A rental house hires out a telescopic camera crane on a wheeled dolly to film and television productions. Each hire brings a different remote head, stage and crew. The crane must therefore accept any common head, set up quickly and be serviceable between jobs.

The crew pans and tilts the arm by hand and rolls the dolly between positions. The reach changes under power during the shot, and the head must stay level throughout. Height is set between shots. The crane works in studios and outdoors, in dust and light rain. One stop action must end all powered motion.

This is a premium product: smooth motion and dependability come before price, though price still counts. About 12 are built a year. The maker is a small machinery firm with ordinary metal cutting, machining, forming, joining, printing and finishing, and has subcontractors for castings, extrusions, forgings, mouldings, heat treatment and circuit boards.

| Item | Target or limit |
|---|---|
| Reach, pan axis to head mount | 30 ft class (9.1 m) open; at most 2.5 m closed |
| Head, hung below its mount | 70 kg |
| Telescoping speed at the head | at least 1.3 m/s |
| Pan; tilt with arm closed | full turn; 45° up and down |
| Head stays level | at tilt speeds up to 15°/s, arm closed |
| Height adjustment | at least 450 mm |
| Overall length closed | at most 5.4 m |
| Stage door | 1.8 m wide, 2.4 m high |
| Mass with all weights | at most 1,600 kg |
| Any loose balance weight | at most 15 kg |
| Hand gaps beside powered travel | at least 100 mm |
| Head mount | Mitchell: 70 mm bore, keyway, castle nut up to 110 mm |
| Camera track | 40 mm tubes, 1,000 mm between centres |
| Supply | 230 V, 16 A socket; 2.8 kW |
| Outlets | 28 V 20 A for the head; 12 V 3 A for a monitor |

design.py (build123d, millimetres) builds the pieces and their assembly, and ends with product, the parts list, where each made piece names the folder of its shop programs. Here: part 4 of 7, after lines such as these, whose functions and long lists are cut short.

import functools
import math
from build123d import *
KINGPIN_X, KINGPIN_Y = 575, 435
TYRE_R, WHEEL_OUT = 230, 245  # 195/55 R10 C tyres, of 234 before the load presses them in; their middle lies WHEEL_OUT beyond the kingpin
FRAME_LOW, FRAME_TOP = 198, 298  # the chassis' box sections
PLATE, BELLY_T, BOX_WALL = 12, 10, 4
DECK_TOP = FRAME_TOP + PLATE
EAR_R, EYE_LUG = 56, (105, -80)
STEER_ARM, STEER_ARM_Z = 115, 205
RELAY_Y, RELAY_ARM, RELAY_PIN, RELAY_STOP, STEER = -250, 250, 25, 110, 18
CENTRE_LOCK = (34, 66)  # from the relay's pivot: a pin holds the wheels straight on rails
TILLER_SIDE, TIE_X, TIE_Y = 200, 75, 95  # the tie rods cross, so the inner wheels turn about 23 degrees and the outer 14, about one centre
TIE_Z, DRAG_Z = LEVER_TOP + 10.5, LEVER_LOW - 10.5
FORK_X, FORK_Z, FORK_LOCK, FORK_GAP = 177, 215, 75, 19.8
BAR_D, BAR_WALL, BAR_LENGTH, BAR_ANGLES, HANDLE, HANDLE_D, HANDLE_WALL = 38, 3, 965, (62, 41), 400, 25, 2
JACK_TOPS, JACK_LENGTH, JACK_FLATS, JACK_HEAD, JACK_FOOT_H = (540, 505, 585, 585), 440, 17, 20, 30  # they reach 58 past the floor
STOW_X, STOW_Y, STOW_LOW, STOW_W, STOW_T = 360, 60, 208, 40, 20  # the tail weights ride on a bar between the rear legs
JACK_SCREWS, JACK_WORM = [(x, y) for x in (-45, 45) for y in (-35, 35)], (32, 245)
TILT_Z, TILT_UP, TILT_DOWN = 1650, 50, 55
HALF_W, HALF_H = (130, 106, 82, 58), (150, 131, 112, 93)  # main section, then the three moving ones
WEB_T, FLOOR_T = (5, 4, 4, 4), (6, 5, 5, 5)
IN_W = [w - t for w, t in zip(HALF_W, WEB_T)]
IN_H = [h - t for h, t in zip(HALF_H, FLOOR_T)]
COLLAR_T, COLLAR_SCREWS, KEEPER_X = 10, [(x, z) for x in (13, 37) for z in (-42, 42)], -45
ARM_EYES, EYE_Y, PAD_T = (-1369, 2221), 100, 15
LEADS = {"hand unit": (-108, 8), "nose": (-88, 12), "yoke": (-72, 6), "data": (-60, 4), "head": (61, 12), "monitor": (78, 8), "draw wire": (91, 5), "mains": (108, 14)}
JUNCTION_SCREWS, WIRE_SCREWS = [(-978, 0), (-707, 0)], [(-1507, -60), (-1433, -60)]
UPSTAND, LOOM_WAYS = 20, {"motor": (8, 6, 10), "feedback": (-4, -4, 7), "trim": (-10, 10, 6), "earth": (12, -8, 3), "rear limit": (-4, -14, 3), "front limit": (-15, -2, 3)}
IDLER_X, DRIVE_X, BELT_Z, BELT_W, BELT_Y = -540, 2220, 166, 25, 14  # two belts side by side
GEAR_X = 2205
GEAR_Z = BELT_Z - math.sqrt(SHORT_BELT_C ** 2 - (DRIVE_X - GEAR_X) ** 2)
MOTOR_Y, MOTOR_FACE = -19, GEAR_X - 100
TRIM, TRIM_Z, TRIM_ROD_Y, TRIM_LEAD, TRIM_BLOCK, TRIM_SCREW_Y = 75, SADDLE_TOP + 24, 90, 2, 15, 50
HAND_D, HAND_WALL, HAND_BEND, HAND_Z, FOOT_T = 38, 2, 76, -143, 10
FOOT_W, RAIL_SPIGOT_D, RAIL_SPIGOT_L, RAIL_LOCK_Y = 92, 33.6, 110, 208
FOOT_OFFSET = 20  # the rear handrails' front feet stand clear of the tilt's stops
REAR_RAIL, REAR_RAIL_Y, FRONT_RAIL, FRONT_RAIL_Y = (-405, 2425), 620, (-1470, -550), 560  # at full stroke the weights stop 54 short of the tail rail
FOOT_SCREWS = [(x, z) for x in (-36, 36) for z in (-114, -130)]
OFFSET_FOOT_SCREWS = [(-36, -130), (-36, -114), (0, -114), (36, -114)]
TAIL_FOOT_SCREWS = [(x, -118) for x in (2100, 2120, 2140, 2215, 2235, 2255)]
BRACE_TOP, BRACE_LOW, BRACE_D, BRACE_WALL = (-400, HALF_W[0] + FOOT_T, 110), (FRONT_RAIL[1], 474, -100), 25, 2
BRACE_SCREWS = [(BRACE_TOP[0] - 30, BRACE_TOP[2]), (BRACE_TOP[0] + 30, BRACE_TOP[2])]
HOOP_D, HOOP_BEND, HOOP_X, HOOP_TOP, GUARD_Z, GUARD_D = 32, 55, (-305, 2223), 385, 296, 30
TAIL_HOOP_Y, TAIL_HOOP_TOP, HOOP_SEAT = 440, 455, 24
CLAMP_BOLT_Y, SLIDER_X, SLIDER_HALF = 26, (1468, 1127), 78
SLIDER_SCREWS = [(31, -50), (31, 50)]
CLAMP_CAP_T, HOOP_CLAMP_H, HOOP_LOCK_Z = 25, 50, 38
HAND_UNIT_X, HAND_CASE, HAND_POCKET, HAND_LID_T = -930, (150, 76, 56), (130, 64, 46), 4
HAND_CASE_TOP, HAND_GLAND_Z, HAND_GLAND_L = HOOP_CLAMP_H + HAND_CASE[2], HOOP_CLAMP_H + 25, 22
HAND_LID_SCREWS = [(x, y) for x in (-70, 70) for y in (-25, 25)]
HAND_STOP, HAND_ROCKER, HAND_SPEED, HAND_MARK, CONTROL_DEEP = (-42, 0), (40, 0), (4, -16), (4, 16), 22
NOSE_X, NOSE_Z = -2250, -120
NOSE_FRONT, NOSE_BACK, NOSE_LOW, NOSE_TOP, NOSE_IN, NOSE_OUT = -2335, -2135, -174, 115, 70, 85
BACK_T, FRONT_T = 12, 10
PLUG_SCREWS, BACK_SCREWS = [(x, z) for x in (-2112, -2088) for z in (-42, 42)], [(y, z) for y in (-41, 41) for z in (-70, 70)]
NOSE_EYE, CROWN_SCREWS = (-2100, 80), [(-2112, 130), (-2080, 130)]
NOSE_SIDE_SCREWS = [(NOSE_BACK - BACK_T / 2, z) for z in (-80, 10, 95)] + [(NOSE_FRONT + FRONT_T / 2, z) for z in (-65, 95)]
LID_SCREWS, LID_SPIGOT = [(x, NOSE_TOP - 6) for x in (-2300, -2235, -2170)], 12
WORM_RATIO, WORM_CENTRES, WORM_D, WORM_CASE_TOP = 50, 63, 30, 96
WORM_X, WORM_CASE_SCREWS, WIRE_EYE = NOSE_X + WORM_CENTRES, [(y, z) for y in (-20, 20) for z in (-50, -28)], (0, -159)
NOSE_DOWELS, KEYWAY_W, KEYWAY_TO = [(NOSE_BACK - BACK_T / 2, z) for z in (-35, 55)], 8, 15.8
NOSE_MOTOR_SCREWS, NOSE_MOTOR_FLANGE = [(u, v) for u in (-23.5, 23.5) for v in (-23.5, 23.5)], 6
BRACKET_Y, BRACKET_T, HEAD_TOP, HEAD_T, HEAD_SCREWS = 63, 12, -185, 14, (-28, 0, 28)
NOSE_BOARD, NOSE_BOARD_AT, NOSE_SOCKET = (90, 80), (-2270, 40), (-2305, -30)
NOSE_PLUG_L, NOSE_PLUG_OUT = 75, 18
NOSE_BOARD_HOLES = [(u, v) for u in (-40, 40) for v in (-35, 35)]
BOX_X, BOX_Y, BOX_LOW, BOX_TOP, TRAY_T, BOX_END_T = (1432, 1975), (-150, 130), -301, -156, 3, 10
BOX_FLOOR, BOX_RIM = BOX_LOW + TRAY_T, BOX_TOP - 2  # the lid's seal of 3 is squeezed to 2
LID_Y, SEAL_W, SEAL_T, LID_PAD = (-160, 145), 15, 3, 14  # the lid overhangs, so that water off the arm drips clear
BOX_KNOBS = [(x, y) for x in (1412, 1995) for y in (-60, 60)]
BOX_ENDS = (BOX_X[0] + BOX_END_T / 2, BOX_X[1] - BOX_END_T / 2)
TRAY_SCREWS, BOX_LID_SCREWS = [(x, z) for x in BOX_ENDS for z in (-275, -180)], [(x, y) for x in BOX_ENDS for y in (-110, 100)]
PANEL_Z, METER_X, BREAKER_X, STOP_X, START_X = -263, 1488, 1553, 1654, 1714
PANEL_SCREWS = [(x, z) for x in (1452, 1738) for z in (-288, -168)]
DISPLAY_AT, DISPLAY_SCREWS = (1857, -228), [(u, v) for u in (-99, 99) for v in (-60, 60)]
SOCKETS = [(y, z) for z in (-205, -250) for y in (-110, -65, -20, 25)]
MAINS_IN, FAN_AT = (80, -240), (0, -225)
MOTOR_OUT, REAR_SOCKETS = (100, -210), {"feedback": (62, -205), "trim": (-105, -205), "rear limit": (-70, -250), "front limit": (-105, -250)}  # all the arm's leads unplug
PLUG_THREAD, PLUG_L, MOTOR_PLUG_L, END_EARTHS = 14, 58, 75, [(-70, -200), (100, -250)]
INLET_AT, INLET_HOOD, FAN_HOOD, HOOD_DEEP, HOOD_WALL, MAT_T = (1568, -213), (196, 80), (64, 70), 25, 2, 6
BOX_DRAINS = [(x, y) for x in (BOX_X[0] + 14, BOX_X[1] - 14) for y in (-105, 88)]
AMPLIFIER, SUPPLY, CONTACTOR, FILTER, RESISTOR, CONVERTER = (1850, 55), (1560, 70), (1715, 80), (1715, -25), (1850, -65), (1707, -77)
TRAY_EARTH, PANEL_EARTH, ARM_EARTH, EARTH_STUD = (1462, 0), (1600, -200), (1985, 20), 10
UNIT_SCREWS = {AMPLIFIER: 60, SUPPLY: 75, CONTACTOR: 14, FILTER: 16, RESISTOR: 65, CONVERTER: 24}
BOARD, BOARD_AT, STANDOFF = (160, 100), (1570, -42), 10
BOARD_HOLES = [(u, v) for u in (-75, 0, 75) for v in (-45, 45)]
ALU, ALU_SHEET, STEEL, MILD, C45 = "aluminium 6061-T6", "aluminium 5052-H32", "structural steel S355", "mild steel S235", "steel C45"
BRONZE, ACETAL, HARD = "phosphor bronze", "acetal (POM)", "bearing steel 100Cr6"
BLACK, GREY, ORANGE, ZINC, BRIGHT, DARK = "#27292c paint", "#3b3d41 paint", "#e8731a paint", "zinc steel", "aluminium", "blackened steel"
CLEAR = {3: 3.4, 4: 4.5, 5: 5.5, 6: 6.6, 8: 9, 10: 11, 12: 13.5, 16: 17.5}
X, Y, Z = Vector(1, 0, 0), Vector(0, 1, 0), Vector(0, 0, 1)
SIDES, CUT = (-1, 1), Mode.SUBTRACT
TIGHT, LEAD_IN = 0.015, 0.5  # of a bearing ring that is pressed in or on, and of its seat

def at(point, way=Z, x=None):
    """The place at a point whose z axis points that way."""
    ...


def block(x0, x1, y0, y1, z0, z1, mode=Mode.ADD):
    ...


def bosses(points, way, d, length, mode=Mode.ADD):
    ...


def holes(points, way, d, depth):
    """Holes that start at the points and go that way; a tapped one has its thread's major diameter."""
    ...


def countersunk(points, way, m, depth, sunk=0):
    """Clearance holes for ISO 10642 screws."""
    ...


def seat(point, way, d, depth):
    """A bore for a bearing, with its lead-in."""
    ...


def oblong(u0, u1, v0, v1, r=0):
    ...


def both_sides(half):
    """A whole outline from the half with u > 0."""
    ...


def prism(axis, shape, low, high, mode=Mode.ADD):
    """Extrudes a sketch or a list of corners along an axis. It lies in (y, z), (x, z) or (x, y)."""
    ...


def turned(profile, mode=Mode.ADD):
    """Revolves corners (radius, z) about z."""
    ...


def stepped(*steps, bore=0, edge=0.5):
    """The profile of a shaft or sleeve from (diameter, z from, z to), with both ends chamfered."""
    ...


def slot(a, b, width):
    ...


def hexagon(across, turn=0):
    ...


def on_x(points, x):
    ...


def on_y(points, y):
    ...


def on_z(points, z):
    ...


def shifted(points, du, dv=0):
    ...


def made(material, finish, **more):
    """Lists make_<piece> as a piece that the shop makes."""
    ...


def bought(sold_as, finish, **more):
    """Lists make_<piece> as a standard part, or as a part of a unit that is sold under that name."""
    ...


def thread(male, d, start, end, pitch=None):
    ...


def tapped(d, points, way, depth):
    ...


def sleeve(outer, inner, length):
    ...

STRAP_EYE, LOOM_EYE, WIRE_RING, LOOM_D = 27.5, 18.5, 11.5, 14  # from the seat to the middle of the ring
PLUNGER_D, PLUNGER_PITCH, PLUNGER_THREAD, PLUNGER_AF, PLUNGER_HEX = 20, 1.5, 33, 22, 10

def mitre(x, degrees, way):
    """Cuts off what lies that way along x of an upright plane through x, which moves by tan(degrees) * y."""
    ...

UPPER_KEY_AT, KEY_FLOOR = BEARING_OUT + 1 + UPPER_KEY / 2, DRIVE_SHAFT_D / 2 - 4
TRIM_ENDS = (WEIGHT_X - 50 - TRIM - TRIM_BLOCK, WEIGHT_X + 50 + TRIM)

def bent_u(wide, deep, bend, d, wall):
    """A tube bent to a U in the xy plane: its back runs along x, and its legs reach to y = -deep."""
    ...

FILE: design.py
LEG_END = HALF_W[0] + FOOT_T
HOOP_FOOT = HAND_Z + HOOP_SEAT
HOOP_WALL = 1.5


def handrail(ends, y):
    bent_u(ends[1] - ends[0], y - LEG_END, HAND_BEND, HAND_D, HAND_WALL)


@made(STEEL, BLACK)
def make_rear_handrail():
    with BuildPart() as part:
        handrail(REAR_RAIL, REAR_RAIL_Y)
        holes([(s * (REAR_RAIL[1] - REAR_RAIL[0]) / 2, RAIL_LOCK_Y - REAR_RAIL_Y, 0) for s in SIDES], -Z, CLEAR[6], HAND_D)  # knobs hold its legs on their spigots
    return part.part


@made(STEEL, BLACK)
def make_front_handrail():
    with BuildPart() as part:
        handrail(FRONT_RAIL, FRONT_RAIL_Y)
        holes([((FRONT_RAIL[0] - FRONT_RAIL[1]) / 2, RAIL_LOCK_Y - FRONT_RAIL_Y, 0)], -X, CLEAR[6], HAND_D)  # a screw holds its front leg on the spigot
    return part.part


@made(MILD, BLACK)
def make_guard_hoop():
    with BuildPart() as part:
        bent_u(2 * REAR_RAIL_Y, HOOP_TOP - HOOP_FOOT, HOOP_BEND, HOOP_D, HOOP_WALL)
        holes([(s * REAR_RAIL_Y, GUARD_Z - HOOP_TOP, -HOOP_D / 2) for s in SIDES], Z, CLEAR[8], HOOP_D)
    return part.part


@made(MILD, BLACK)
def make_tail_hoop():
    with BuildPart() as part:
        bent_u(2 * TAIL_HOOP_Y, TAIL_HOOP_TOP - HOOP_FOOT, HOOP_BEND, HOOP_D, HOOP_WALL)
    return part.part


GUARD_LENGTH = HOOP_X[1] - HOOP_X[0] - HOOP_D - 8


@made(MILD, BLACK)
def make_guard_rail():
    return sleeve(GUARD_D, GUARD_D - 2 * HOOP_WALL, GUARD_LENGTH)


@made(MILD, BLACK)
def make_guard_plug():
    with BuildPart() as part:
        turned(stepped((GUARD_D - 2 * HOOP_WALL - 0.2, -26, 0), (GUARD_D, 0, 4)))
        holes([(0, 0, 4)], -Z, 8, 30)
    return part.part


def foot_plate(x0, x1, leg, screws):
    with BuildPart() as part:
        prism(Y, [(x0, HAND_Z - 23, 14), (x1, HAND_Z - 23, 14), (x1, HAND_Z + 39, 6), (x0, HAND_Z + 39, 6)], -FOOT_T / 2, FOOT_T / 2)
        holes(on_y(screws, -FOOT_T / 2), Y, CLEAR[5], FOOT_T)
        holes([(leg, -FOOT_T / 2, HAND_Z)], Y, RAIL_SPIGOT_D + 0.4, FOOT_T)
    return part.part


@made(STEEL, BLACK)
def make_rail_foot():
    return foot_plate(-FOOT_W / 2, FOOT_W / 2, 0, FOOT_SCREWS)


@made(STEEL, BLACK)
def make_offset_rail_foot():
    return foot_plate(-FOOT_W / 2, FOOT_W / 2, FOOT_OFFSET, OFFSET_FOOT_SCREWS)


@made(STEEL, BLACK)
def make_tail_foot():
    return foot_plate(TAIL_FOOT_SCREWS[0][0] - 15, REAR_RAIL[1] + 26, REAR_RAIL[1], TAIL_FOOT_SCREWS)


@made(STEEL, BLACK)
def make_rail_saddle():
    """Joins two feet under the floor, so that a hand's 300 N m on a rail pass the thin webs by"""
    with BuildPart() as part:
        prism(Z, oblong(-FOOT_W / 2, FOOT_W / 2, -HALF_W[0], HALF_W[0]), -PLATE, 0)
        holes(on_z(shifted(WIRE_SCREWS, -FRONT_RAIL[0]), 0), -Z, 6, PLATE)
    return part.part


@made(STEEL, BLACK)
def make_wire_guard():
    """Reaches forward under the collars, beside the encoder's wire."""
    with BuildPart() as part:
        prism(Y, [(30, 0), (30, -66, 12), (-550, -66, 8), (-550, -48, 8), (-30, -48, 20), (-30, 0)], -4, 4)
    return part.part


SPIGOT_BLANK, TAIL_BAR_BLANK = (stepped((RAIL_SPIGOT_D, start, LEG_END + RAIL_SPIGOT_L), edge=2) for start in (HALF_W[0], -LEG_END - RAIL_SPIGOT_L))


def spigot_bar(blank, locks):
    """It is welded on the inner face of its foot, so that the handrail's leg slides home."""
    with BuildPart() as part:
        turned(blank)
        holes([(-RAIL_SPIGOT_D / 2, 0, z) for z in locks], X, 6, 16)
    return part.part


@made(STEEL, BLACK)
def make_rail_spigot():
    return spigot_bar(SPIGOT_BLANK, [RAIL_LOCK_Y])


@made(STEEL, BLACK)
def make_tail_bar():
    return spigot_bar(TAIL_BAR_BLANK, [-RAIL_LOCK_Y, RAIL_LOCK_Y])


BRACE = Vector(BRACE_LOW) - Vector(BRACE_TOP)
BRACE_MITRE = BRACE.get_angle(Y)


@made(MILD, BLACK)
def make_brace():
    with BuildPart() as part:
        bosses([(-20, 0, 0)], X, BRACE_D, BRACE.length + 40)
        holes([(-20, 0, 0)], X, BRACE_D - 2 * BRACE_WALL, BRACE.length + 40)
        mitre(0, -BRACE_MITRE, -1)
        mitre(BRACE.length, -BRACE_MITRE, 1)
    return part.part


@made(MILD, BLACK)
def make_brace_foot():
    x, _, z = BRACE_TOP
    with BuildPart() as part:
        prism(Y, oblong(x - 43, x + 43, z - 24, z + 24, 8), -FOOT_T / 2, FOOT_T / 2)
        holes(on_y(BRACE_SCREWS, -FOOT_T / 2), Y, CLEAR[5], FOOT_T)
        holes([(x, -FOOT_T / 2, z)], Y, 8.5, FOOT_T)  # vent
    return part.part


@made(MILD, BLACK)
def make_brace_lug():
    """A fork that sits on the front handrail's leg."""
    x, _, z = BRACE_LOW
    with BuildPart() as part:
        prism(Y, [(x - 27, HAND_Z), (x + 27, HAND_Z), (x + 27, z + 24, 20), (x - 27, z + 24, 20)], -FOOT_T / 2, FOOT_T / 2)
        holes([(x, -FOOT_T / 2, HAND_Z)], Y, HAND_D + 0.2, FOOT_T)
    return part.part


def rail_clamp(z0, z1):
    """Half of a clamp about the rail, which runs along x."""
    block(-22, 22, -CLAMP_BOLT_Y - 7, CLAMP_BOLT_Y + 7, z0, z1)
    holes([(-22, 0, 0)], X, HAND_D, 44)


@made(ALU, ORANGE)
def make_hoop_clamp():
    with BuildPart() as part:
        rail_clamp(1, HOOP_CLAMP_H)
        holes([(0, 0, HOOP_CLAMP_H)], -Z, HOOP_D + 0.2, HOOP_CLAMP_H - HOOP_SEAT)
        holes([(0, s * CLAMP_BOLT_Y, 0) for s in SIDES], Z, 6, 20)
        holes([(0, CLAMP_BOLT_Y + 7, HOOP_LOCK_Z)], -Y, 8, 19)
    return part.part


@made(ALU, ORANGE)
def make_hoop_clamp_cap():
    with BuildPart() as part:
        rail_clamp(-CLAMP_CAP_T, -1)
        holes([(0, s * CLAMP_BOLT_Y, 0) for s in SIDES], -Z, CLEAR[6], CLAMP_CAP_T)
    return part.part


@made(MILD, BLACK)
def make_sliding_weight():
    """Goes over the rail through a slot toward +y, which its keeper then shuts; a knob from -x holds it."""
    with BuildPart() as part:
        turned(stepped((95, -SLIDER_HALF, SLIDER_HALF), bore=HAND_D + 0.4, edge=5))
        block(-HAND_D / 2 - 0.2, HAND_D / 2 + 0.2, 0, 50, -SLIDER_HALF, SLIDER_HALF, CUT)
        holes([(-48, 0, 0)], X, 8, 32)
        holes(on_x(SLIDER_SCREWS, -48), X, 8, 96)
    return part.part


@made(MILD, BLACK)
def make_slider_keeper():
    with BuildPart() as part:
        block(-HAND_D / 2, HAND_D / 2, HAND_D / 2 + 0.4, HAND_D / 2 + 24.4, 5 - SLIDER_HALF, SLIDER_HALF - 5)
        holes(on_x(SLIDER_SCREWS, -HAND_D / 2), X, 8.2, HAND_D)
    return part.part


# ================================================================ ratchet straps, taken off before the arm moves
STRAP = "ratchet strap, polyester 38 mm, 2000 daN, with two wire hooks"
HOOK_SIDE, HOOK_REACH, HOOK_RING, HOOK_LINK, STRAP_OFF = 17, 55, 12, 17.8, 400


def strap_eyes(end, side):
    """The middles of the two eyes of the strap at that end (0 front, 1 rear) and side."""
    return (Vector(SIDES[end] * (KINGPIN_X + EYE_LUG[0]), side * (KINGPIN_Y + EYE_LUG[1]), DECK_TOP + STRAP_EYE),
            Vector(ARM_EYES[end], side * EYE_Y, TILT_Z - HALF_H[0] - PAD_T - STRAP_EYE))


def strap_way(end, side):
    """The axis of its eyes, along which the hooks come out past the wheel."""
    return Vector(SIDES[end], side).normalized()


def strap_line(end, side):
    """The places of its hooks, and of its webbing, with its length."""
    (low, high), out = strap_eyes(end, side), strap_way(end, side)
    along = (high - low - out * out.dot(high - low)).normalized()
    hooks = [Plane(low + along * 11, along, out), Plane(high - along * 11, -along, out)]
    a, b = (hook.from_local_coords((HOOK_REACH, 0, HOOK_SIDE)) for hook in hooks)
    way = (b - a).normalized()
    face = (Y - way * way.Y if side < 0 else Z - way * way.Z).normalized()
    return [hook.location for hook in hooks], Plane(a + way * HOOK_LINK, way, side * face), (b - a).length - 2 * HOOK_LINK


RATCHETS = {(0, -1): 440, (1, -1): 470, (0, 1): 60, (1, 1): 110}  # along the webbing
ROLL_DROP = (215, 150)


def webbing(end, side):
    hooks, plane, length = strap_line(end, side)
    with BuildPart() as part:
        prism(Z, [(HOOK_RING, 1.5), (HOOK_RING, -1.5), (90, -19), (length - 90, -19), (length - HOOK_RING, -1.5), (length - HOOK_RING, 1.5), (length - 90, 19), (90, 19)], -1.5, 1.5)
        with Locations(*[at((x, 0, 0), X.cross(plane.to_local_coords(plane.origin + Plane(hooks[0]).y_dir))) for x in (0, length)]):
            Torus(HOOK_RING, 3)  # a sewn loop, gathered in the hook's ring
        if side < 0:  # the spare length hangs rolled up
            down = plane.to_local_coords(plane.origin - Z)
            with Locations(Pos(RATCHETS[end, side] + 125, 0, 0) * Rot(0, 0, math.degrees(math.atan2(down.Y, down.X)))):
                block(0, 3, -18, 18, -8, 0)
                block(0, ROLL_DROP[end] - 20, -18, 18, -8, -5)
                with Locations((ROLL_DROP[end], 0, 0)):
                    Cylinder(54, 38)
                    Cylinder(8, 38, mode=CUT)
    return part.part


@bought(STRAP, "#e8731a fabric", material="PET", grams=330)
def make_near_front_strap():
    return webbing(0, -1)


@bought(STRAP, "#e8731a fabric", material="PET", grams=380)
def make_near_rear_strap():
    return webbing(1, -1)


@bought(STRAP, "#e8731a fabric", material="PET", grams=120)
def make_far_front_strap():
    return webbing(0, 1)


@bought(STRAP, "#e8731a fabric", material="PET", grams=170)
def make_far_rear_strap():
    return webbing(1, 1)


@bought(STRAP, ZINC, material=MILD, grams=45)
def make_strap_hook():
    with BuildPart() as part:
        with BuildLine(Plane.XZ) as path:
            FilletPolyline((0, -14), (0, HOOK_SIDE), (HOOK_REACH - HOOK_RING, HOOK_SIDE), radius=7)
        with BuildSketch(Plane.XY.offset(-14)):
            Circle(4)
        sweep(path=path.wire())
        with Locations(at((HOOK_REACH, 0, HOOK_SIDE), Y)):
            Torus(HOOK_RING, 3)
    return part.part


@bought(STRAP, DARK, material=MILD, grams=420)
def make_ratchet():
    with BuildPart() as part:
        prism(Y, [(-35, -4.5), (95, -4.5), (95, 6), (35, 26, 14), (-35, 10)], -23, 23)
        block(-35, 95, -19.5, 19.5, -1.5, 30, CUT)
        bosses([(30, -23, 12)], Y, 20, 46)  # mandrel
        bosses([(86, -23, 6.5)], Y, 9, 46)  # grip of the lever
    return part.part


# ================================================================ levelling nose
NOSE_DRIVE = "planetary gear motor 52 mm, 28 V, 100 W, 170 rpm, 5.6 N m, with encoder"
NOSE_WALL = NOSE_BACK - BACK_T  # the inner face of its back
NOSE_KEY = 2 * BRACKET_Y + BRACKET_T
WORM_GEAR = "precision worm gearbox, size 63, 50:1, dual lead, backlash under 2 minutes, 200 N m, self-locking, hollow shaft 25, greased"


@made(ALU, BLACK)
def make_nose_plug():
    w, h = IN_W[3] - 0.2, IN_H[3] - 0.2
    with BuildPart() as part:
        prism(X, oblong(-w, w, -h, h, 4), NOSE_BACK, NOSE_BACK + 60)
        prism(X, oblong(-28, 28, -66, 66, 12), NOSE_BACK, NOSE_BACK + 60, CUT)
        holes(on_x(BACK_SCREWS, NOSE_BACK), X, 10, 25)
        for s in SIDES:
            holes(on_y(PLUG_SCREWS, s * w), -s * Y, 8, 26)
    return part.part


@made(ALU, BLACK)
def make_nose_clamp():
    with BuildPart() as part:
        prism(Y, oblong(-2128, -2062, -100, 152, 6), -COLLAR_T / 2, COLLAR_T / 2)
        holes(on_y(PLUG_SCREWS + CROWN_SCREWS, -COLLAR_T / 2), Y, CLEAR[8], COLLAR_T)
        holes(on_y([NOSE_EYE], -COLLAR_T / 2), Y, 8, COLLAR_T)
    return part.part


@made(ALU, GREY)
def make_nose_crown():
    with BuildPart() as part:
        block(-2126, -2066, -HALF_W[3], HALF_W[3], 110, 150)
        for s in SIDES:
            holes(on_y(CROWN_SCREWS, s * HALF_W[3]), -s * Y, 8, 21)
    return part.part


@made(ALU, GREY)
def make_nose_back():
    with BuildPart() as part:
        prism(X, both_sides([(34, -183, 6), (34, -105, 8), (NOSE_IN, -95, 4), (NOSE_IN, NOSE_TOP)]), NOSE_WALL, NOSE_BACK)
        holes(on_x(BACK_SCREWS, NOSE_WALL), X, CLEAR[10], BACK_T)
        countersunk(on_x(shifted(WORM_CASE_SCREWS, 0, NOSE_Z), NOSE_BACK), -X, 8, BACK_T)
        holes(on_x([WIRE_EYE], NOSE_WALL), X, 6, BACK_T)
        for s in SIDES:
            holes([(x, s * NOSE_IN, z) for x, z in NOSE_SIDE_SCREWS[:3]], -s * Y, 6, 18)
            holes(on_y(NOSE_DOWELS, s * NOSE_IN), -s * Y, 4, 16)
    return part.part


def nose_side(side):
    y = side * NOSE_IN
    prism(Y, [(NOSE_FRONT, NOSE_TOP, 2), (NOSE_FRONT, -108, 10), (NOSE_FRONT + 18, NOSE_LOW, 6), (NOSE_BACK - 34, NOSE_LOW, 6),
              (NOSE_BACK - 28, -108, 12), (NOSE_BACK, -95, 4), (NOSE_BACK, NOSE_TOP, 2)], *sorted((y, side * NOSE_OUT)))
    seat((NOSE_X, y, NOSE_Z), side * Y, 47 - TIGHT, 12)  # 6005
    holes([(NOSE_X, y, NOSE_Z)], side * Y, 38, 13)
    holes(on_y(NOSE_DOWELS, y), side * Y, 4, NOSE_OUT - NOSE_IN)
    for m, screws in ((6, NOSE_SIDE_SCREWS[:3]), (4, NOSE_SIDE_SCREWS[3:] + LID_SCREWS)):
        holes(on_y(screws, y), side * Y, CLEAR[m], NOSE_OUT - NOSE_IN)


@made(ALU, GREY)
def make_near_nose_side():
    with BuildPart() as part:
        nose_side(-1)
        holes(on_y([NOSE_SOCKET], -NOSE_OUT), Y, 25, NOSE_OUT - NOSE_IN)  # M25 x 1.5
    return part.part


@made(ALU, GREY)
def make_far_nose_side():
    with BuildPart() as part:
        nose_side(1)
        holes(on_y(shifted(NOSE_BOARD_HOLES, *NOSE_BOARD_AT), NOSE_IN), Y, 3, 9)
    return part.part


@made(ALU, GREY)
def make_nose_front():
    with BuildPart() as part:
        block(NOSE_FRONT, NOSE_FRONT + FRONT_T, -NOSE_IN, NOSE_IN, -84, NOSE_TOP)
        for s in SIDES:
            holes([(x, s * NOSE_IN, z) for x, z in NOSE_SIDE_SCREWS[3:]], -s * Y, 4, 14)
    return part.part


@made(ALU, GREY)
def make_nose_lid():
    with BuildPart() as part:
        prism(Z, oblong(NOSE_FRONT + 6, NOSE_BACK, -NOSE_OUT, NOSE_OUT, 4), NOSE_TOP, NOSE_TOP + 8)
        prism(Z, oblong(NOSE_FRONT + 50, NOSE_BACK, -60, 60, 4), NOSE_TOP, NOSE_TOP + 18)
        prism(Z, oblong(NOSE_FRONT + FRONT_T + 1, NOSE_WALL - 1, 0.1 - NOSE_IN, NOSE_IN - 0.1, 4), NOSE_TOP - LID_SPIGOT, NOSE_TOP)
        for s in SIDES:
            holes(on_y(LID_SCREWS, s * NOSE_IN), -s * Y, 4, 14)
    return part.part


WORM_ROOM = 2 * WORM_CENTRES - WORM_D
WORM_CASE_HOLES, WORM_FLANGE_HOLES = on_x(WORM_CASE_SCREWS, NOSE_WALL - NOSE_X), on_z(shifted(NOSE_MOTOR_SCREWS, WORM_CENTRES), WORM_CASE_TOP)


@bought(WORM_GEAR, GREY, material="aluminium A380", grams=3100, threads=tapped(8, WORM_CASE_HOLES, -X, 16) + tapped(4, WORM_FLANGE_HOLES, -Z, 12))
def make_worm_gearbox():
    """About its output, which lies along y; the worm stands upright behind it"""
    back = NOSE_WALL - NOSE_X
    with BuildPart() as part:
        prism(Y, [(-62, -62, 45), (back, -62, 2), (back, WORM_CASE_TOP, 2), (28, WORM_CASE_TOP, 2), (28, 62, 8), (-62, 62, 45)], -30, 30)
        bosses([(0, -48, 0)], Y, 80, 96)
        holes([(0, -48, 0)], Y, 45.1, 96)
        holes([(0, -14.1, 0)], Y, WORM_ROOM + 0.4, 28.2)
        holes([(WORM_CENTRES, 0, WORM_CASE_TOP)], -Z, WORM_D + 0.1, WORM_CASE_TOP + 54)
        holes(WORM_CASE_HOLES, -X, 8, 16)
        holes(WORM_FLANGE_HOLES, -Z, 4, 12)
    return part.part


@bought(WORM_GEAR, "steel", material=C45, grams=780)
def make_worm():
    """Its bore has a flat for the motor's shaft"""
    with BuildPart() as part:
        turned(stepped((WORM_D, -53.9, WORM_CASE_TOP - 3.1)))
        holes([(0, 0, WORM_CASE_TOP)], -Z, 12.02, 34)
        block(-4, 4, 5.01, 7, WORM_CASE_TOP - 34, WORM_CASE_TOP - 16)
    return part.part


def keyway(z0, z1):
    """DIN 6885, 8 wide, in a 25 bore, toward +y."""
    block(-KEYWAY_W / 2, KEYWAY_W / 2, 0, KEYWAY_TO, z0, z1, CUT)


@bought(WORM_GEAR, "bronze", material=BRONZE, grams=2300)
def make_worm_wheel():
    half = BRACKET_Y - BRACKET_T / 2
    with BuildPart() as part:
        turned(stepped((45, -half, -14), (WORM_ROOM - 0.4, -14, 14), (45, 14, half), bore=25))
        keyway(-half, half)
    return part.part


@bought("shim ring DIN 988, 25 x 32 x 1", "steel", material="spring steel", grams=2.4)
def make_nose_shim():
    return sleeve(32, 25.1, 1)


@made("stainless steel 303", "stainless steel")
def make_nose_shaft():
    with BuildPart() as part:
        turned(stepped((25 + TIGHT, -NOSE_IN - 12, NOSE_IN + 12), edge=1))
        prism(Y, slot((0, -NOSE_KEY / 2), (0, NOSE_KEY / 2), KEYWAY_W), KEY_FLOOR, 13, CUT)
    return part.part


@bought(f"parallel key DIN 6885 B 8 x 7, cut to {NOSE_KEY}", "steel", material=C45, grams=60)
def make_nose_key():
    """Square-ended: it bears through the whole of both brackets"""
    with BuildPart() as part:
        block(-NOSE_KEY / 2, NOSE_KEY / 2, -KEYWAY_W / 2, KEYWAY_W / 2, 0, 7)
    return part.part


BRACKET_TOP, LEVEL_SCREWS, LEVEL_T = 30, [(0, -133), (0, -105)], 18


@made(STEEL, GREY)
def make_head_bracket():
    """In the xy plane about the levelling axis, with +y up."""
    t = BRACKET_T / 2
    with BuildPart() as part:
        prism(Z, both_sides([(42, HEAD_TOP), (42, HEAD_TOP + 8, 2), (27, -162, 12), (58, -64, 4), (22, BRACKET_TOP, 24)]), -t, t)
        for s in SIDES:
            prism(Z, [(s * 7, -88, 6), (s * 39, -88, 6), (s * 22, -142, 6), (s * 7, -142, 6)], -t, t, CUT)
        holes([(0, 0, -t)], Z, 25, BRACKET_T)
        keyway(-t, t)
        holes([(x, HEAD_TOP, 0) for x in HEAD_SCREWS], Y, 6, 15)
        holes([(0, BRACKET_TOP, 0)], -Y, 6, BRACKET_TOP - KEYWAY_TO)  # a set screw takes up the key's play
        holes(on_z(LEVEL_SCREWS, -t), Z, 4, BRACKET_T)
    return part.part


@made(ALU, BLACK)
def make_head_plate():
    """Mitchell mount: a flat face with a 70 bore and a keyway; a castle nut of up to 112 seats between the brackets."""
    with BuildPart() as part:
        prism(Z, oblong(-85, 85, -80, 80, 24), HEAD_TOP - HEAD_T, HEAD_TOP)
        holes([(0, 0, HEAD_TOP)], -Z, 70, HEAD_T)
        prism(Z, slot((-70, 0), (-50, 0), 12.7), HEAD_TOP - HEAD_T, HEAD_TOP - HEAD_T + 6, CUT)
        countersunk([(x, s * BRACKET_Y, HEAD_TOP - HEAD_T) for x in HEAD_SCREWS for s in SIDES], Z, 6, HEAD_T)
    return part.part


@bought("inclinometer 28 V, RS-485, 0.05 degrees", "black plastic", material="aluminium A380", grams=45)
def make_level_sensor():
    with BuildPart() as part:
        prism(Z, oblong(-15, 15, LEVEL_SCREWS[0][1] - 6, LEVEL_SCREWS[1][1] + 6, 3), -LEVEL_T, 0)
        holes(on_z(LEVEL_SCREWS, 0), -Z, CLEAR[4], LEVEL_T)
    return part.part


@bought(NOSE_DRIVE, "#1d1e20 paint", material=MILD, grams=1200)
def make_nose_motor():
    with BuildPart() as part:
        turned(stepped((WORM_D, -3, 0), (52, 0, 45), (50, 45, 108), (44, 108, 122)))
        prism(Z, oblong(-30, 30, -30, 30, 5), 0, NOSE_MOTOR_FLANGE)
        holes([(0, 0, -3)], Z, 12.1, 30)
        holes(on_z(NOSE_MOTOR_SCREWS, 0), Z, CLEAR[4], NOSE_MOTOR_FLANGE)
    return part.part


@bought(NOSE_DRIVE, "steel", material=C45, grams=52)
def make_nose_motor_shaft():
    with BuildPart() as part:
        turned(stepped((12, -33, 26.9)))
        block(-6, 6, 5, 7, -33, -16, CUT)
    return part.part


@bought("circular connector, 8 pins, 16 A, socket M25 x 1.5 with angled plug for a 14 mm cable", "stainless steel", material="brass C360", grams=260,
        threads=[thread(True, 25, (0, 0, 0), (0, 0, -15), 1.5)])
def make_nose_connector():
    with BuildPart() as part:
        turned(stepped((25, -15, 0), (32, 0, NOSE_PLUG_OUT + 16), edge=1))
        bosses([(0, 0, NOSE_PLUG_OUT)], X, 27, NOSE_PLUG_L)
    return part.part


@bought("hexagon standoff M3 x 10, male and female", "brass", material="brass C360", grams=2, threads=[thread(True, 3, (0, 0, 0), (0, 0, -5)), thread(False, 3, (0, 0, STANDOFF), (0, 0, STANDOFF - 6))])
def make_standoff():
    with BuildPart() as part:
        prism(Z, hexagon(5.5), 0, STANDOFF)
        bosses([(0, 0, 0)], -Z, 3, 5)
        holes([(0, 0, STANDOFF)], -Z, 3, 6)
    return part.part


def board(size, mounts):
    with BuildPart() as part:
        prism(Z, oblong(-size[0] / 2, size[0] / 2, -size[1] / 2, size[1] / 2), 0, 1.6)
        holes(on_z(mounts, 0), Z, 3.2, 1.6)
    return part.part


@made("FR4", "green plastic")
def make_nose_board():
    return board(NOSE_BOARD, NOSE_BOARD_HOLES)


# ================================================================ control box
PANEL_CUTS = {METER_X: (34, 22), BREAKER_X: (44, 40)}
PANEL_EARS = {METER_X: 23, BREAKER_X: 28}
FAN_SCREWS = [(FAN_AT[0] + u, FAN_AT[1] + u) for u in (-25, 25)]


def hood_screws(hood, middle):
    return [(middle[0] + s * (hood[0] / 2 + 6), middle[1]) for s in SIDES]


def unit_screws(unit):
    return [(unit[0] + s * UNIT_SCREWS[unit], unit[1]) for s in SIDES]


def panel_holes(y, thick):
    """What the power panel and the tray behind it have in common."""
    for x, (wide, high) in PANEL_CUTS.items():
        prism(Y, oblong(x - wide / 2, x + wide / 2, PANEL_Z - high / 2, PANEL_Z + high / 2), y, y + thick, CUT)
    holes([(x, y, PANEL_Z) for x in (STOP_X, START_X)], Y, 22.4, thick)


PANEL_FIXINGS = PANEL_SCREWS + [(x + s * ear, PANEL_Z) for x, ear in PANEL_EARS.items() for s in SIDES]


@made(ALU_SHEET, BLACK)
def make_box_tray():
    (y0, y1), t = BOX_Y, TRAY_T
    with BuildPart() as part:
        prism(X, [(y0, BOX_RIM), (y0, BOX_LOW, 2 * t), (y1, BOX_LOW, 2 * t), (y1, BOX_RIM), (y1 - t, BOX_RIM), (y1 - t, BOX_FLOOR, t), (y0 + t, BOX_FLOOR, t), (y0 + t, BOX_RIM)], *BOX_X)
        panel_holes(y0, t)
        x, z = DISPLAY_AT
        prism(Y, oblong(x - 92, x + 92, z - 54, z + 54), y0, y0 + t, CUT)
        holes(on_y(PANEL_FIXINGS + shifted(DISPLAY_SCREWS, x, z), y0), Y, 3, t)
        holes(on_y(TRAY_SCREWS, y0) + on_y(TRAY_SCREWS, y1 - t), Y, CLEAR[4], t)
        for k in range(12):  # air inlet
            prism(Y, slot(*[(INLET_AT[0] + 16 * (k - 5.5), INLET_AT[1] + s * 27) for s in SIDES], 6), y1 - t, y1, CUT)
        holes(on_y(hood_screws(INLET_HOOD, INLET_AT), y1), -Y, 4, t)
        holes(on_z(BOX_DRAINS, BOX_LOW), Z, 5.5, t)
        holes([(*p, BOX_LOW) for unit in UNIT_SCREWS for p in unit_screws(unit)], Z, CLEAR[4], t)
        holes(on_z(shifted(BOARD_HOLES, *BOARD_AT), BOX_LOW), Z, 3, t)
        holes([(*TRAY_EARTH, BOX_LOW)], Z, 3.9, t)
        holes(on_y([PANEL_EARTH], y0), Y, 16, t)
    return part.part


def box_end():
    """The lid is screwed down on its two pads, which set the squeeze of the seal."""
    y0, y1 = BOX_Y[0] + TRAY_T, BOX_Y[1] - TRAY_T
    prism(X, [(y0, BOX_FLOOR, 3), (y1, BOX_FLOOR, 3), (y1, BOX_RIM), (y0, BOX_RIM)], -BOX_END_T / 2, BOX_END_T / 2)
    for _, y in BOX_LID_SCREWS[:2]:
        block(-BOX_END_T / 2, BOX_END_T / 2, y - LID_PAD / 2, y + LID_PAD / 2, BOX_RIM, BOX_TOP)
    for y, way in ((y0, Y), (y1, -Y)):
        holes([(0, y, z) for _, z in TRAY_SCREWS[:2]], way, 4, 12)
    holes([(0, y, BOX_TOP) for _, y in BOX_LID_SCREWS[:2]], -Z, 5, 14)


@made(ALU, BLACK)
def make_socket_plate():
    with BuildPart() as part:
        box_end()
        holes(on_x(SOCKETS, -BOX_END_T / 2), X, 20, BOX_END_T)  # M20 x 1
        holes(on_x([MAINS_IN], -BOX_END_T / 2), X, 25, BOX_END_T)  # M25 x 1.5
    return part.part


@made(ALU, BLACK)
def make_fan_plate():
    y, z = FAN_AT
    with BuildPart() as part:
        box_end()
        for k in range(-1, 2):
            prism(X, slot((y - 14, z + 20 * k), (y + 14, z + 20 * k), 10), -BOX_END_T / 2, BOX_END_T / 2, CUT)
        holes(on_x([*FAN_SCREWS, *hood_screws(FAN_HOOD, FAN_AT), *END_EARTHS], -BOX_END_T / 2), X, 4, BOX_END_T)
        holes(on_x(REAR_SOCKETS.values(), -BOX_END_T / 2), X, 20, BOX_END_T)  # M20 x 1
        holes(on_x([MOTOR_OUT], -BOX_END_T / 2), X, 25, BOX_END_T)  # M25 x 1.5
    return part.part


@made(ALU, BLACK)
def make_box_lid():
    with BuildPart() as part:
        prism(Z, oblong(BOX_X[0] - 38, BOX_X[1] + 38, *LID_Y, 6), BOX_TOP, -HALF_H[0])
        countersunk(on_z(BOX_LID_SCREWS, -HALF_H[0]), -Z, 5, 6)
        holes(on_z(BOX_KNOBS, BOX_TOP), Z, CLEAR[6], 6)
    return part.part


@bought(f"self-adhesive closed-cell EPDM foam tape {SEAL_W} x {SEAL_T}, laid as a frame", "black rubber", material="foam", grams=11)
def make_lid_seal():
    (x0, x1), (y0, y1), half = BOX_ENDS, (BOX_Y[0] + TRAY_T / 2, BOX_Y[1] - TRAY_T / 2), SEAL_W / 2
    with BuildPart() as part:
        block(x0 - half, x1 + half, y0 - half, y1 + half, BOX_TOP - SEAL_T, BOX_TOP)
        block(x0 + half, x1 - half, y0 + half, y1 - half, BOX_TOP - SEAL_T, BOX_TOP, CUT)
        with Locations(*on_z(BOX_LID_SCREWS, BOX_TOP)):
            Box(BOX_END_T, LID_PAD, 2 * SEAL_T, mode=CUT)
    return part.part

def rain_hood(size):
    """Its flanges lie on z = 0, and it is open toward -y and at the back."""
    (wide, high), t = (v / 2 for v in size), HOOD_WALL
    with BuildPart() as part:
        prism(Z, oblong(-wide - 12, wide + 12, -high, high, 3), 0, t)
        prism(X, [(-high, 0), (high, 0), (high, t), (high - 10, HOOD_DEEP, 8), (-high, HOOD_DEEP)], -wide, wide)
        prism(X, [(-high, 0), (high - t, 0), (high - t, t), (high - 11, HOOD_DEEP - t, 6), (-high, HOOD_DEEP - t)], t - wide, wide - t, CUT)
        holes(on_z(hood_screws(size, (0, 0)), 0), Z, CLEAR[4], t)
    return part.part


def filter_mat(size):
    """Fills a hood's mouth, and lets air through."""
    wide, high = (v / 2 for v in size)
    with BuildPart() as part:
        block(HOOD_WALL - wide, wide - HOOD_WALL, -high, MAT_T - high, 0, HOOD_DEEP - HOOD_WALL)
    return part.part


INLET_FILTER, FAN_FILTER = f"rain hood {INLET_HOOD[0]} x {INLET_HOOD[1]} with filter mat, IP54", "rain hood for a 60 mm fan, with filter mat, IP54"


@bought(INLET_FILTER, "black plastic", material="PC-ABS V0", grams=68)
def make_inlet_hood():
    return rain_hood(INLET_HOOD)


@bought(INLET_FILTER, "black fabric", material="foam", grams=2)
def make_inlet_mat():
    return filter_mat(INLET_HOOD)


@bought(FAN_FILTER, "black fabric", material="foam", grams=1)
def make_outlet_mat():
    return filter_mat(FAN_HOOD)


@bought(FAN_FILTER, "black plastic", material="PC-ABS V0", grams=25)
def make_fan_hood():
    return rain_hood(FAN_HOOD)


@made(ALU_SHEET, "#c9dde8 paint")
def make_power_panel():
    with BuildPart() as part:
        prism(Y, oblong(BOX_X[0] + 12, 1746, BOX_LOW + 5, BOX_TOP - 4, 3), BOX_Y[0] - TRAY_T, BOX_Y[0])
        panel_holes(BOX_Y[0] - TRAY_T, TRAY_T)
        holes(on_y(PANEL_FIXINGS, BOX_Y[0] - TRAY_T), Y, CLEAR[3], TRAY_T)
        holes(on_y([PANEL_EARTH], BOX_Y[0]), -Y, 3.9, TRAY_T)
    return part.part


def panel_unit(x, deep):
    """Its bezel lies on z = 0, and its body behind."""
    (wide, high), ear = PANEL_CUTS[x], PANEL_EARS[x]
    prism(Z, oblong(-ear - 5, ear + 5, -high / 2 - 3, high / 2 + 3, 2), 0, 3)
    block(0.4 - wide / 2, wide / 2 - 0.4, 0.4 - high / 2, high / 2 - 0.4, -deep, 0)
    holes([(s * ear, 0, 0) for s in SIDES], Z, CLEAR[3], 3)


@bought("panel voltmeter 80 to 300 V AC", "#5a2338 plastic", material="ABS V0", grams=22)
def make_voltmeter():
    with BuildPart() as part:
        panel_unit(METER_X, 24)
        block(-15, 15, -9, 9, 2.5, 3, CUT)
    return part.part


@bought("residual-current circuit breaker switch, two poles, 250 V 16 A, 30 mA", "#d8dadc plastic", material="PBT-GF30 V0", grams=110)
def make_breaker():
    with BuildPart() as part:
        panel_unit(BREAKER_X, 46)
        prism(X, [(-12, 3), (12, 3), (10, 15), (4, 15)], -17, -2)
        prism(X, [(-12, 3), (12, 3), (10, 15), (4, 15)], 2, 17)
    return part.part


BUTTON_THREAD = [thread(True, 22, (0, 0, 0), (0, 0, -14), 1.5)]


@bought("emergency stop button 22 mm, 40 mm head, twist release", "red plastic", material="PA6-GF30 V0", grams=30, threads=BUTTON_THREAD)
def make_stop_button():
    with BuildPart() as part:
        turned([(0, -14), (11, -14), (11, 0), (15, 0), (15, 10), (9, 11), (9, 18), (20, 18), (20, 34, 10), (0, 34)])
    return part.part


@bought("start push button 22 mm", "#4a2c50 plastic", material="PA6-GF30 V0", grams=14, threads=BUTTON_THREAD)
def make_start_button():
    with BuildPart() as part:
        turned([(0, -14), (11, -14), (11, 0), (15, 0), (15, 10, 2), (11.5, 10), (11.5, 13, 1), (0, 13)])
    return part.part


@bought("contact block for a 22 mm button, 2 NC + 1 NO, 250 V 6 A, with fixing ring", "black plastic", material="PA6-GF30 V0", grams=30, threads=[thread(False, 22, (0, 0, 0), (0, 0, -11), 1.5)])
def make_contact_block():
    with BuildPart() as part:
        bosses([(0, 0, 0)], -Z, 30, 12)
        block(-14, 14, -18, 18, -42, -12)
        holes([(0, 0, 0)], -Z, 22, 11)
    return part.part


DISPLAY = "operator panel with 5 inch display, 14 keys and a dial, 28 V, RS-485"
KEYS = [(x, z) for x in (-82, 88) for z in (-19, -1, 18, 36)] + [(-43 + 19 * k, -53) for k in range(6)]


@bought(DISPLAY, "#2a2d2f plastic", material="PC-ABS V0", grams=620)
def make_display_case():
    with BuildPart() as part:
        prism(Z, oblong(-105, 105, -68, 68, 5), 0, 6)
        block(-91.5, 91.5, -53.5, 53.5, -34, 0)
        block(-55, 57, -28, 41, 4, 6, CUT)
        bosses([(88, -48, 6)], Z, 15, 12)
        holes(on_z(DISPLAY_SCREWS, 0), Z, CLEAR[3], 6)
    return part.part


@bought(DISPLAY, "#9fb4dd plastic", material="glass", grams=30)
def make_display_glass():
    with BuildPart() as part:
        block(-54.8, 56.8, -27.8, 40.8, 4, 5.6)
    return part.part


@bought(DISPLAY, "#2fa58a plastic", material="PC", grams=0.5)
def make_display_key():
    with BuildPart() as part:
        turned([(0, 6), (6.5, 6), (6.5, 9, 2), (0, 9)])
    return part.part


POWER_THREAD = [thread(True, 25, (0, 0, 0), (0, 0, -PLUG_THREAD), 1.5)]


@bought("circular push-pull socket M20 x 1 with its keyed plug", "stainless steel", material="brass C360", grams=120, threads=[thread(True, 20, (0, 0, 0), (0, 0, -PLUG_THREAD), 1)])
def make_box_connector():
    with BuildPart() as part:
        turned(stepped((20, -PLUG_THREAD, 0), (26, 0, 5), (21, 5, 44), (14, 44, PLUG_L), edge=1))
    return part.part


@bought("mains inlet M25 x 1.5 with locking plug, 250 V 16 A", "#aeb0a2 plastic", material="PA6-GF30 V0", grams=110, threads=POWER_THREAD)
def make_mains_connector():
    with BuildPart() as part:
        turned([(0, -PLUG_THREAD), (12.5, -PLUG_THREAD), (12.5, 0), (24, 0), (24, 30), (20, 34), (20, 95), (11, 125), (0, 125)])
    return part.part


@bought("servo power socket M25 x 1.5 with its plug, three poles and earth, 630 V 28 A", "stainless steel", material="brass C360", grams=210, threads=POWER_THREAD)
def make_motor_connector():
    with BuildPart() as part:
        turned(stepped((25, -PLUG_THREAD, 0), (34, 0, 5), (28, 5, 58), (20, 58, MOTOR_PLUG_L), edge=1))
    return part.part


def floor_unit(unit, long, wide, high):
    prism(Z, oblong(-long / 2, long / 2, -wide / 2, wide / 2, 2), 0, high)
    holes([(s * UNIT_SCREWS[unit], 0, 0) for s in SIDES], Z, 4, 8)


def unit_threads(unit):
    return tapped(4, [(s * UNIT_SCREWS[unit], 0, 0) for s in SIDES], Z, 8)


@bought("servo amplifier 110/230 V, 1.5 kW, 9 A, 27 A peak, with safe torque off", BRIGHT, material=ALU, grams=1500, threads=unit_threads(AMPLIFIER))
def make_amplifier():
    with BuildPart() as part:
        floor_unit(AMPLIFIER, 160, 130, 75)
        for k in range(-4, 5):
            block(-80, 80, 13 * k - 4, 13 * k + 4, 58, 75, CUT)
    return part.part


@bought("enclosed power supply 90 to 264 V AC, 28 V 36 A, 1000 W", BRIGHT, material=ALU_SHEET, grams=1200, threads=unit_threads(SUPPLY))
def make_power_supply():
    with BuildPart() as part:
        floor_unit(SUPPLY, 200, 100, 42)
    return part.part


@bought("contactor, four poles and a holding contact, 250 V 25 A, coil 28 V DC 3 W", "#c9cacc plastic", material="PA6-GF30 V0", grams=300, threads=unit_threads(CONTACTOR))
def make_contactor():
    with BuildPart() as part:
        floor_unit(CONTACTOR, 45, 70, 55)
        block(-22, 22, -18, 18, 55, 75)
    return part.part


@bought("mains filter 250 V 16 A", "steel", material="steel DC01", grams=240, threads=unit_threads(FILTER))
def make_mains_filter():
    with BuildPart() as part:
        floor_unit(FILTER, 50, 70, 40)
    return part.part


@bought("braking resistor 40 ohm 200 W", "#c8a24a paint", material=ALU, grams=300, threads=unit_threads(RESISTOR))
def make_braking_resistor():
    with BuildPart() as part:
        floor_unit(RESISTOR, 150, 42, 22)
    return part.part


@bought("potted DC/DC converter, 18 to 36 V in, 12 V 3 A out, short-circuit proof", BRIGHT, material=ALU, grams=60, threads=unit_threads(CONVERTER))
def make_monitor_converter():
    with BuildPart() as part:
        floor_unit(CONVERTER, 64, 28, 16)
    return part.part


@bought("fan 60 x 25, 28 V 2 W", "black plastic", material="PBT-GF30 V0", grams=55)
def make_fan():
    with BuildPart() as part:
        prism(Z, oblong(-30, 30, -30, 30, 4), 0, 25)
        turned(oblong(13, 28, 0, 25), CUT)
        with Locations((0, 0, 12)), PolarLocations(20.5, 7):
            Box(17, 1.5, 16, rotation=(35, 0, 0))
        holes([(u, v, 0) for u in (-25, 25) for v in (-25, 25)], Z, CLEAR[4], 25)
    return part.part


def stud_terminal(shank):
    with BuildPart() as part:
        turned(stepped((4, -shank, 0), (9, 0, 2), (4, 2, EARTH_STUD), edge=0.4))
        prism(Z, hexagon(7), 2, 5.2)
    return part.part


@bought("split rubber sealing bush 46 x 32 for six cables with plugs, IP65", "black rubber", material="rubber", grams=50)
def make_cable_bushing():
    """Stands up above the floor, so that rain in the tube runs past it to the drains"""
    high = -BOX_TOP - IN_H[0] + UPSTAND
    with BuildPart() as part:
        bosses([(0, 0, 0)], Z, 46, high)
        for u, v, d in LOOM_WAYS.values():
            holes([(u, v, 0)], Z, d, high)
    return part.part


@bought("earth stud M4 with toothed washer, ring terminal and nut", "brass", material="brass C360", grams=3, threads=[thread(True, 4, (0, 0, 0), (0, 0, -5))])
def make_earth_stud():
    return stud_terminal(5)


@bought("earth stud M4, self-clinching, with toothed washer, ring terminal and nut", ZINC, material=MILD, grams=3)
def make_clinch_earth_stud():
    return stud_terminal(TRAY_T)


@made("FR4", "green plastic")
def make_control_board():
    return board(BOARD, BOARD_HOLES)


@bought("self-adhesive rubber skid 90 x 30 x 22", "black rubber", material="rubber", grams=70)
def make_box_skid():
    with BuildPart() as part:
        prism(Z, oblong(-45, 45, -15, 15, 5), -22, 0)
    return part.part


# ================================================================ hand unit, about the axis of its handrail
@made(ALU, BLACK)
def make_hand_unit_case():
    """Its stem stands in a hoop clamp, and is lifted out when the operator carries it."""
    (long, wide, _), (inside, across, deep) = HAND_CASE, HAND_POCKET
    with BuildPart() as part:
        prism(Z, oblong(-long / 2, long / 2, -wide / 2, wide / 2, 8), HOOP_CLAMP_H, HAND_CASE_TOP)
        bosses([(0, 0, HOOP_CLAMP_H)], -Z, HOOP_D, HOOP_CLAMP_H - HOOP_SEAT - 2)
        prism(Z, oblong(-inside / 2, inside / 2, -across / 2, across / 2, 9), HAND_CASE_TOP - deep, HAND_CASE_TOP, CUT)
        holes(on_z(HAND_LID_SCREWS, HAND_CASE_TOP), -Z, 4, 12)
        holes([(long / 2, 0, HAND_GLAND_Z)], -X, 16, (long - inside) / 2)  # M16 x 1.5
    return part.part


@made(ALU, BLACK)
def make_hand_unit_lid():
    long, wide, _ = HAND_CASE
    with BuildPart() as part:
        prism(Z, oblong(-long / 2, long / 2, -wide / 2, wide / 2, 8), -HAND_LID_T, 0)
        holes(on_z(HAND_LID_SCREWS, 0), -Z, CLEAR[4], HAND_LID_T)
        holes([(*HAND_STOP, 0)], -Z, 22.4, HAND_LID_T)
        holes([(*HAND_ROCKER, 0)], -Z, 20, HAND_LID_T)  # M20 x 1
        holes(on_z([HAND_SPEED, HAND_MARK], 0), -Z, 16, HAND_LID_T)  # M16 x 1
    return part.part


def control_thread(d):
    return [thread(True, d, (0, 0, 0), (0, 0, -CONTROL_DEEP), 1)]


@bought("proportional thumb rocker, Hall sensor 5 V, sprung to the middle, M20 x 1, IP67", "black plastic", material="PA6-GF30", grams=24, threads=control_thread(20))
def make_telescope_rocker():
    with BuildPart() as part:
        turned(stepped((20, -CONTROL_DEEP, 0), (28, 0, 6)))
        prism(Y, both_sides([(8, 6), (20, 14, 2), (20, 22, 2), (6, 16, 10)]), -8, 8)
    return part.part


@bought("panel potentiometer 10 kohm with knob, M16 x 1, IP67", "black plastic", material="PA6-GF30", grams=14, threads=control_thread(16))
def make_speed_knob():
    with BuildPart() as part:
        turned(stepped((16, -CONTROL_DEEP, 0), (20, 0, 3), (17, 3, 16), edge=1))
    return part.part


@bought("panel push button, normally open, M16 x 1, IP67", "stainless steel", material="stainless steel 304", grams=20, threads=control_thread(16))
def make_mark_button():
    with BuildPart() as part:
        turned(stepped((16, -CONTROL_DEEP, 0), (20, 0, 2), (12, 2, 5)))
    return part.part


@bought("cable gland M16 x 1.5 for an 8 mm lead, IP68", "black plastic", material="PA6", grams=7, threads=[thread(True, 16, (0, 0, 0), (0, 0, -10), 1.5)])
def make_hand_unit_gland():
    with BuildPart() as part:
        turned(stepped((16, -10, 0), (19, 0, HAND_GLAND_L), edge=1))
        prism(Z, hexagon(20), 0, 5)
        holes([(0, 0, -10)], Z, LEADS["hand unit"][1], HAND_GLAND_L + 10)
    return part.part


# ================================================================ assembly
class Bench:
    """Notes each copy's name, body and step while the assembly is listed, in the order in which it is put together."""

    def __init__(self):
        self.copies, self.bodies, self.joins, self.order, self.last = {}, {"dolly": []}, [], [], []
        self.frames, self.lanes, self.open = [Location()], [self.order], []

    def within(self, frames):
        """What follows is fitted once in each of these frames."""
        self.frames, self.lanes = frames, [self.lanes[0]] * len(frames)
        return []

    def begin(self, name, frames=None):
        """What follows is built aside as a group, one in each frame."""
        self.open.append((name, self.frames, self.lanes))
        self.frames = frames or self.frames
        self.lanes = [[] for _ in self.frames]
        return []

    def finish(self, way=None, travel=None, **how):
        name, frames, lanes = self.open.pop()
        for k, (frame, steps) in enumerate(zip(self.frames, self.lanes)):
            group = f"{name} {k + 1}" if len(self.lanes) > 1 else name
            lanes[k % len(lanes)] += [{"group": group, "steps": steps}, {"put": ["@" + group], **({key: each(value, k) for key, value in how.items()} or {"from": turn(frame, each(way, k)), "travel": travel})}]
        self.frames, self.lanes = frames, lanes
        return []

    def fit(self, body, make, places=Location(), way=None, travel=None, to=None, unit=False, singly=False, **how):
        """Copies of a piece. way: where it comes from, else along its own z; to: {piece: join}; unit: in one step with the line before."""
        part, shapes, steps = make(), [], []
        for k, (frame, lane) in enumerate(zip(self.frames, self.lanes)):
            spots, moves = each(places, k), {}
            for n, place in enumerate(spots if isinstance(spots, list) else [spots]):
                name = f"{make.piece}-{len(self.named(make.piece)) + 1}"
                shape = part.moved(frame * place)
                owner = each(body, k).format(k=k + 1, n=name.rpartition("-")[2])
                self.copies[name] = shape, frame * place, owner
                self.bodies.setdefault(owner, []).append(name)
                self.join(name, to or {})
                shapes.append(shape)
                source = turn(frame * place, Z) if way is None else turn(frame, each(way, k if len(self.frames) > 1 else n))
                if unit:
                    min(self.last, key=lambda step: min((self.place(c).position - shape.location.position).length for c in step["put"]))["put"].append(name)
                    continue
                key = name if singly else tuple(source)
                if key not in moves:
                    size = part.bounding_box().size
                    reach = travel or round(sum(abs(v) * s for v, s in zip(turn((frame * place).inverse(), source), size))) + 10
                    moves[key] = {"put": [], **(how or {"from": source, "travel": reach})}
                    lane.append(moves[key])
                    steps.append(moves[key])
                moves[key]["put"].append(name)
        self.last = self.last if unit else steps
        return shapes

    def join(self, name, to):
        """Joins a copy to those of the named pieces that it touches on its body."""
        shape, _, body = self.copies[name]
        for piece, kind in to.items():
            for other in self.named(piece):
                if other != name and self.copies[other][2] == body and shape.distance_to(self.copies[other][0]) < 0.35:
                    self.joins.append([name, other, kind])

    def named(self, piece):
        return [name for name in self.copies if name.rpartition("-")[0] == piece]

    def place(self, name):
        return self.copies[name][1]

    def rollers(self, piece, core):
        """A free hinge for each copy of a roller or sheave, on the body of the core that it turns on."""
        return [{"name": self.copies[a][2], "type": "hinge", "on": self.copies[b][2], "moves": self.copies[a][2], "at": list(self.place(a).position), "axis": turn(self.place(a), Z)}
                for a, b in zip(self.named(piece), self.named(core))]


def each(value, k):
    return value(k) if callable(value) else value


def turn(place, way):
    return [round(v, 5) for v in (place * Pos(Vector(way))).position - place.position]


def facing(points, way):
    return [at(p, way) for p in points]


def either_side(points, y, way=1):
    """Places at (x, z) on both sides, whose z axes point outward (way = 1) or inward."""
    return [at((x, s * y, z), way * s * Y, X) for s in SIDES for x, z in points]


def across(y, x=0, z=0):
    return [Pos(x, s * y, z) for s in SIDES]


def outward(k):
    return SIDES[k % 2] * Y


def link(a, b):
    return Plane(a, Vector(b) - Vector(a), Z).location


FLOOR, ARM, ROUND = [Location()], [Pos(0, 0, TILT_Z)], [Rot(0, 0, 180), Location()]
CORNERS = [(sx, sy) for sx in SIDES for sy in SIDES]
KNUCKLES = [Pos(sx * KINGPIN_X, sy * KINGPIN_Y) * Rot(0, 0, 90 - 90 * sy) for sx, sy in CORNERS]  # +y points outward
WHEELS = [knuckle * at((0, 0, TYRE_R), Y) for knuckle in KNUCKLES]
JACKS = [knuckle * Pos(0, 0, top) for knuckle, top in zip(KNUCKLES, JACK_TOPS)]
STOWED = Plane((STOW_X, STOW_Y, STOW_LOW + STOW_T), Z, -Y).location  # the tail weights lie flat
TILLERS = [Pos(-KINGPIN_X, 0) * Rot(0, 0, 180), Pos(KINGPIN_X, 0)]
PIVOTS = [*TILLERS, Pos(0, RELAY_Y)]
OVER = [sx == sy for sx, sy in CORNERS]  # of two tie rods that cross, one passes over the tiller and one under it
TIES = [((sx * (KINGPIN_X + TIE_X), -sy * TIE_Y, z), (sx * (KINGPIN_X + STEER_ARM), sy * KINGPIN_Y, z)) for (sx, sy), z in zip(CORNERS, (TIE_Z if over else DRAG_Z for over in OVER))]
LOCK_PLACE, HAND_UNIT = Pos(CENTRE_LOCK[0], RELAY_Y + CENTRE_LOCK[1], FRAME_LOW - BELLY_T + PLUNGER_THREAD), Pos(HAND_UNIT_X, FRONT_RAIL_Y, HAND_Z)
WORM_END = at((JACK_WORM[0], 0, JACK_WORM[1]), Y)
DRAGS = [((s * RELAY_PIN, RELAY_Y + RELAY_ARM, DRAG_Z), (s * KINGPIN_X, s * TILLER_SIDE, DRAG_Z)) for s in SIDES]
PUSH_BARS = [tiller * Pos(FORK_X, 0, FORK_Z) * Rot(0, -angle, 0) for tiller, angle in zip(TILLERS, BAR_ANGLES)]
BAR_PINS = [at((x, -FORK_GAP - 10, 0), -Y, X) for x in (0, FORK_LOCK)]
SECTIONS = ("arm", "first section", "second section", "third section")
SHAFT, GEAR, IDLER, LEVEL = (at((x, 0, z), Y, X) for x, z in ((DRIVE_X, BELT_Z), (GEAR_X, GEAR_Z), (IDLER_X, BELT_Z), (NOSE_X, NOSE_Z)))
LEVEL = LEVEL * Rot(0, 0, 180)  # +y is up
MOTOR, WORM = at((MOTOR_FACE, MOTOR_Y, GEAR_Z), X), Pos(WORM_X, 0, NOSE_Z)
TRIM_MOTOR = at((TRIM_ENDS[0], 0, TRIM_Z), X)
NOSE_MOTOR = WORM * Pos(0, 0, WORM_CASE_TOP)
FRONT_PANEL = BOX_Y[0] - TRAY_T
DISPLAY_PLACE = at((DISPLAY_AT[0], BOX_Y[0], DISPLAY_AT[1]), -Y)
HOOP_CLAMPS = [Pos(x, s * REAR_RAIL_Y, HAND_Z) * Rot(0, 0, 90 + 90 * s) for x in HOOP_X for s in SIDES] + [Pos(REAR_RAIL[1], s * TAIL_HOOP_Y, HAND_Z) * Rot(0, 0, -90) for s in SIDES]
STRAPS = [(end, side) for end in (0, 1) for side in SIDES]
SLIDERS = [ARM[0] * Plane((x, s * REAR_RAIL_Y, HAND_Z), Z, s * X).location for x, s in zip(SLIDER_X, SIDES)]


def ears(z):
    """One plate serves all four corners, turned over where it must be."""
    return [Pos(sx * KINGPIN_X, sy * KINGPIN_Y, z) * Rot(180 * (sx != sy), 0, 0) * Rot(0, 0, 180 * (sy < 0 if sx == sy else sx < 0)) for sx, sy in CORNERS]


def tube_sides(k):
    return across(HALF_W[k] - WEB_T[k] / 2)


def strip_screws(k, ys, xs, x0, z, way):
    return facing([(x0 + x, s * ys[k], z) for x in xs for s in SIDES], way)
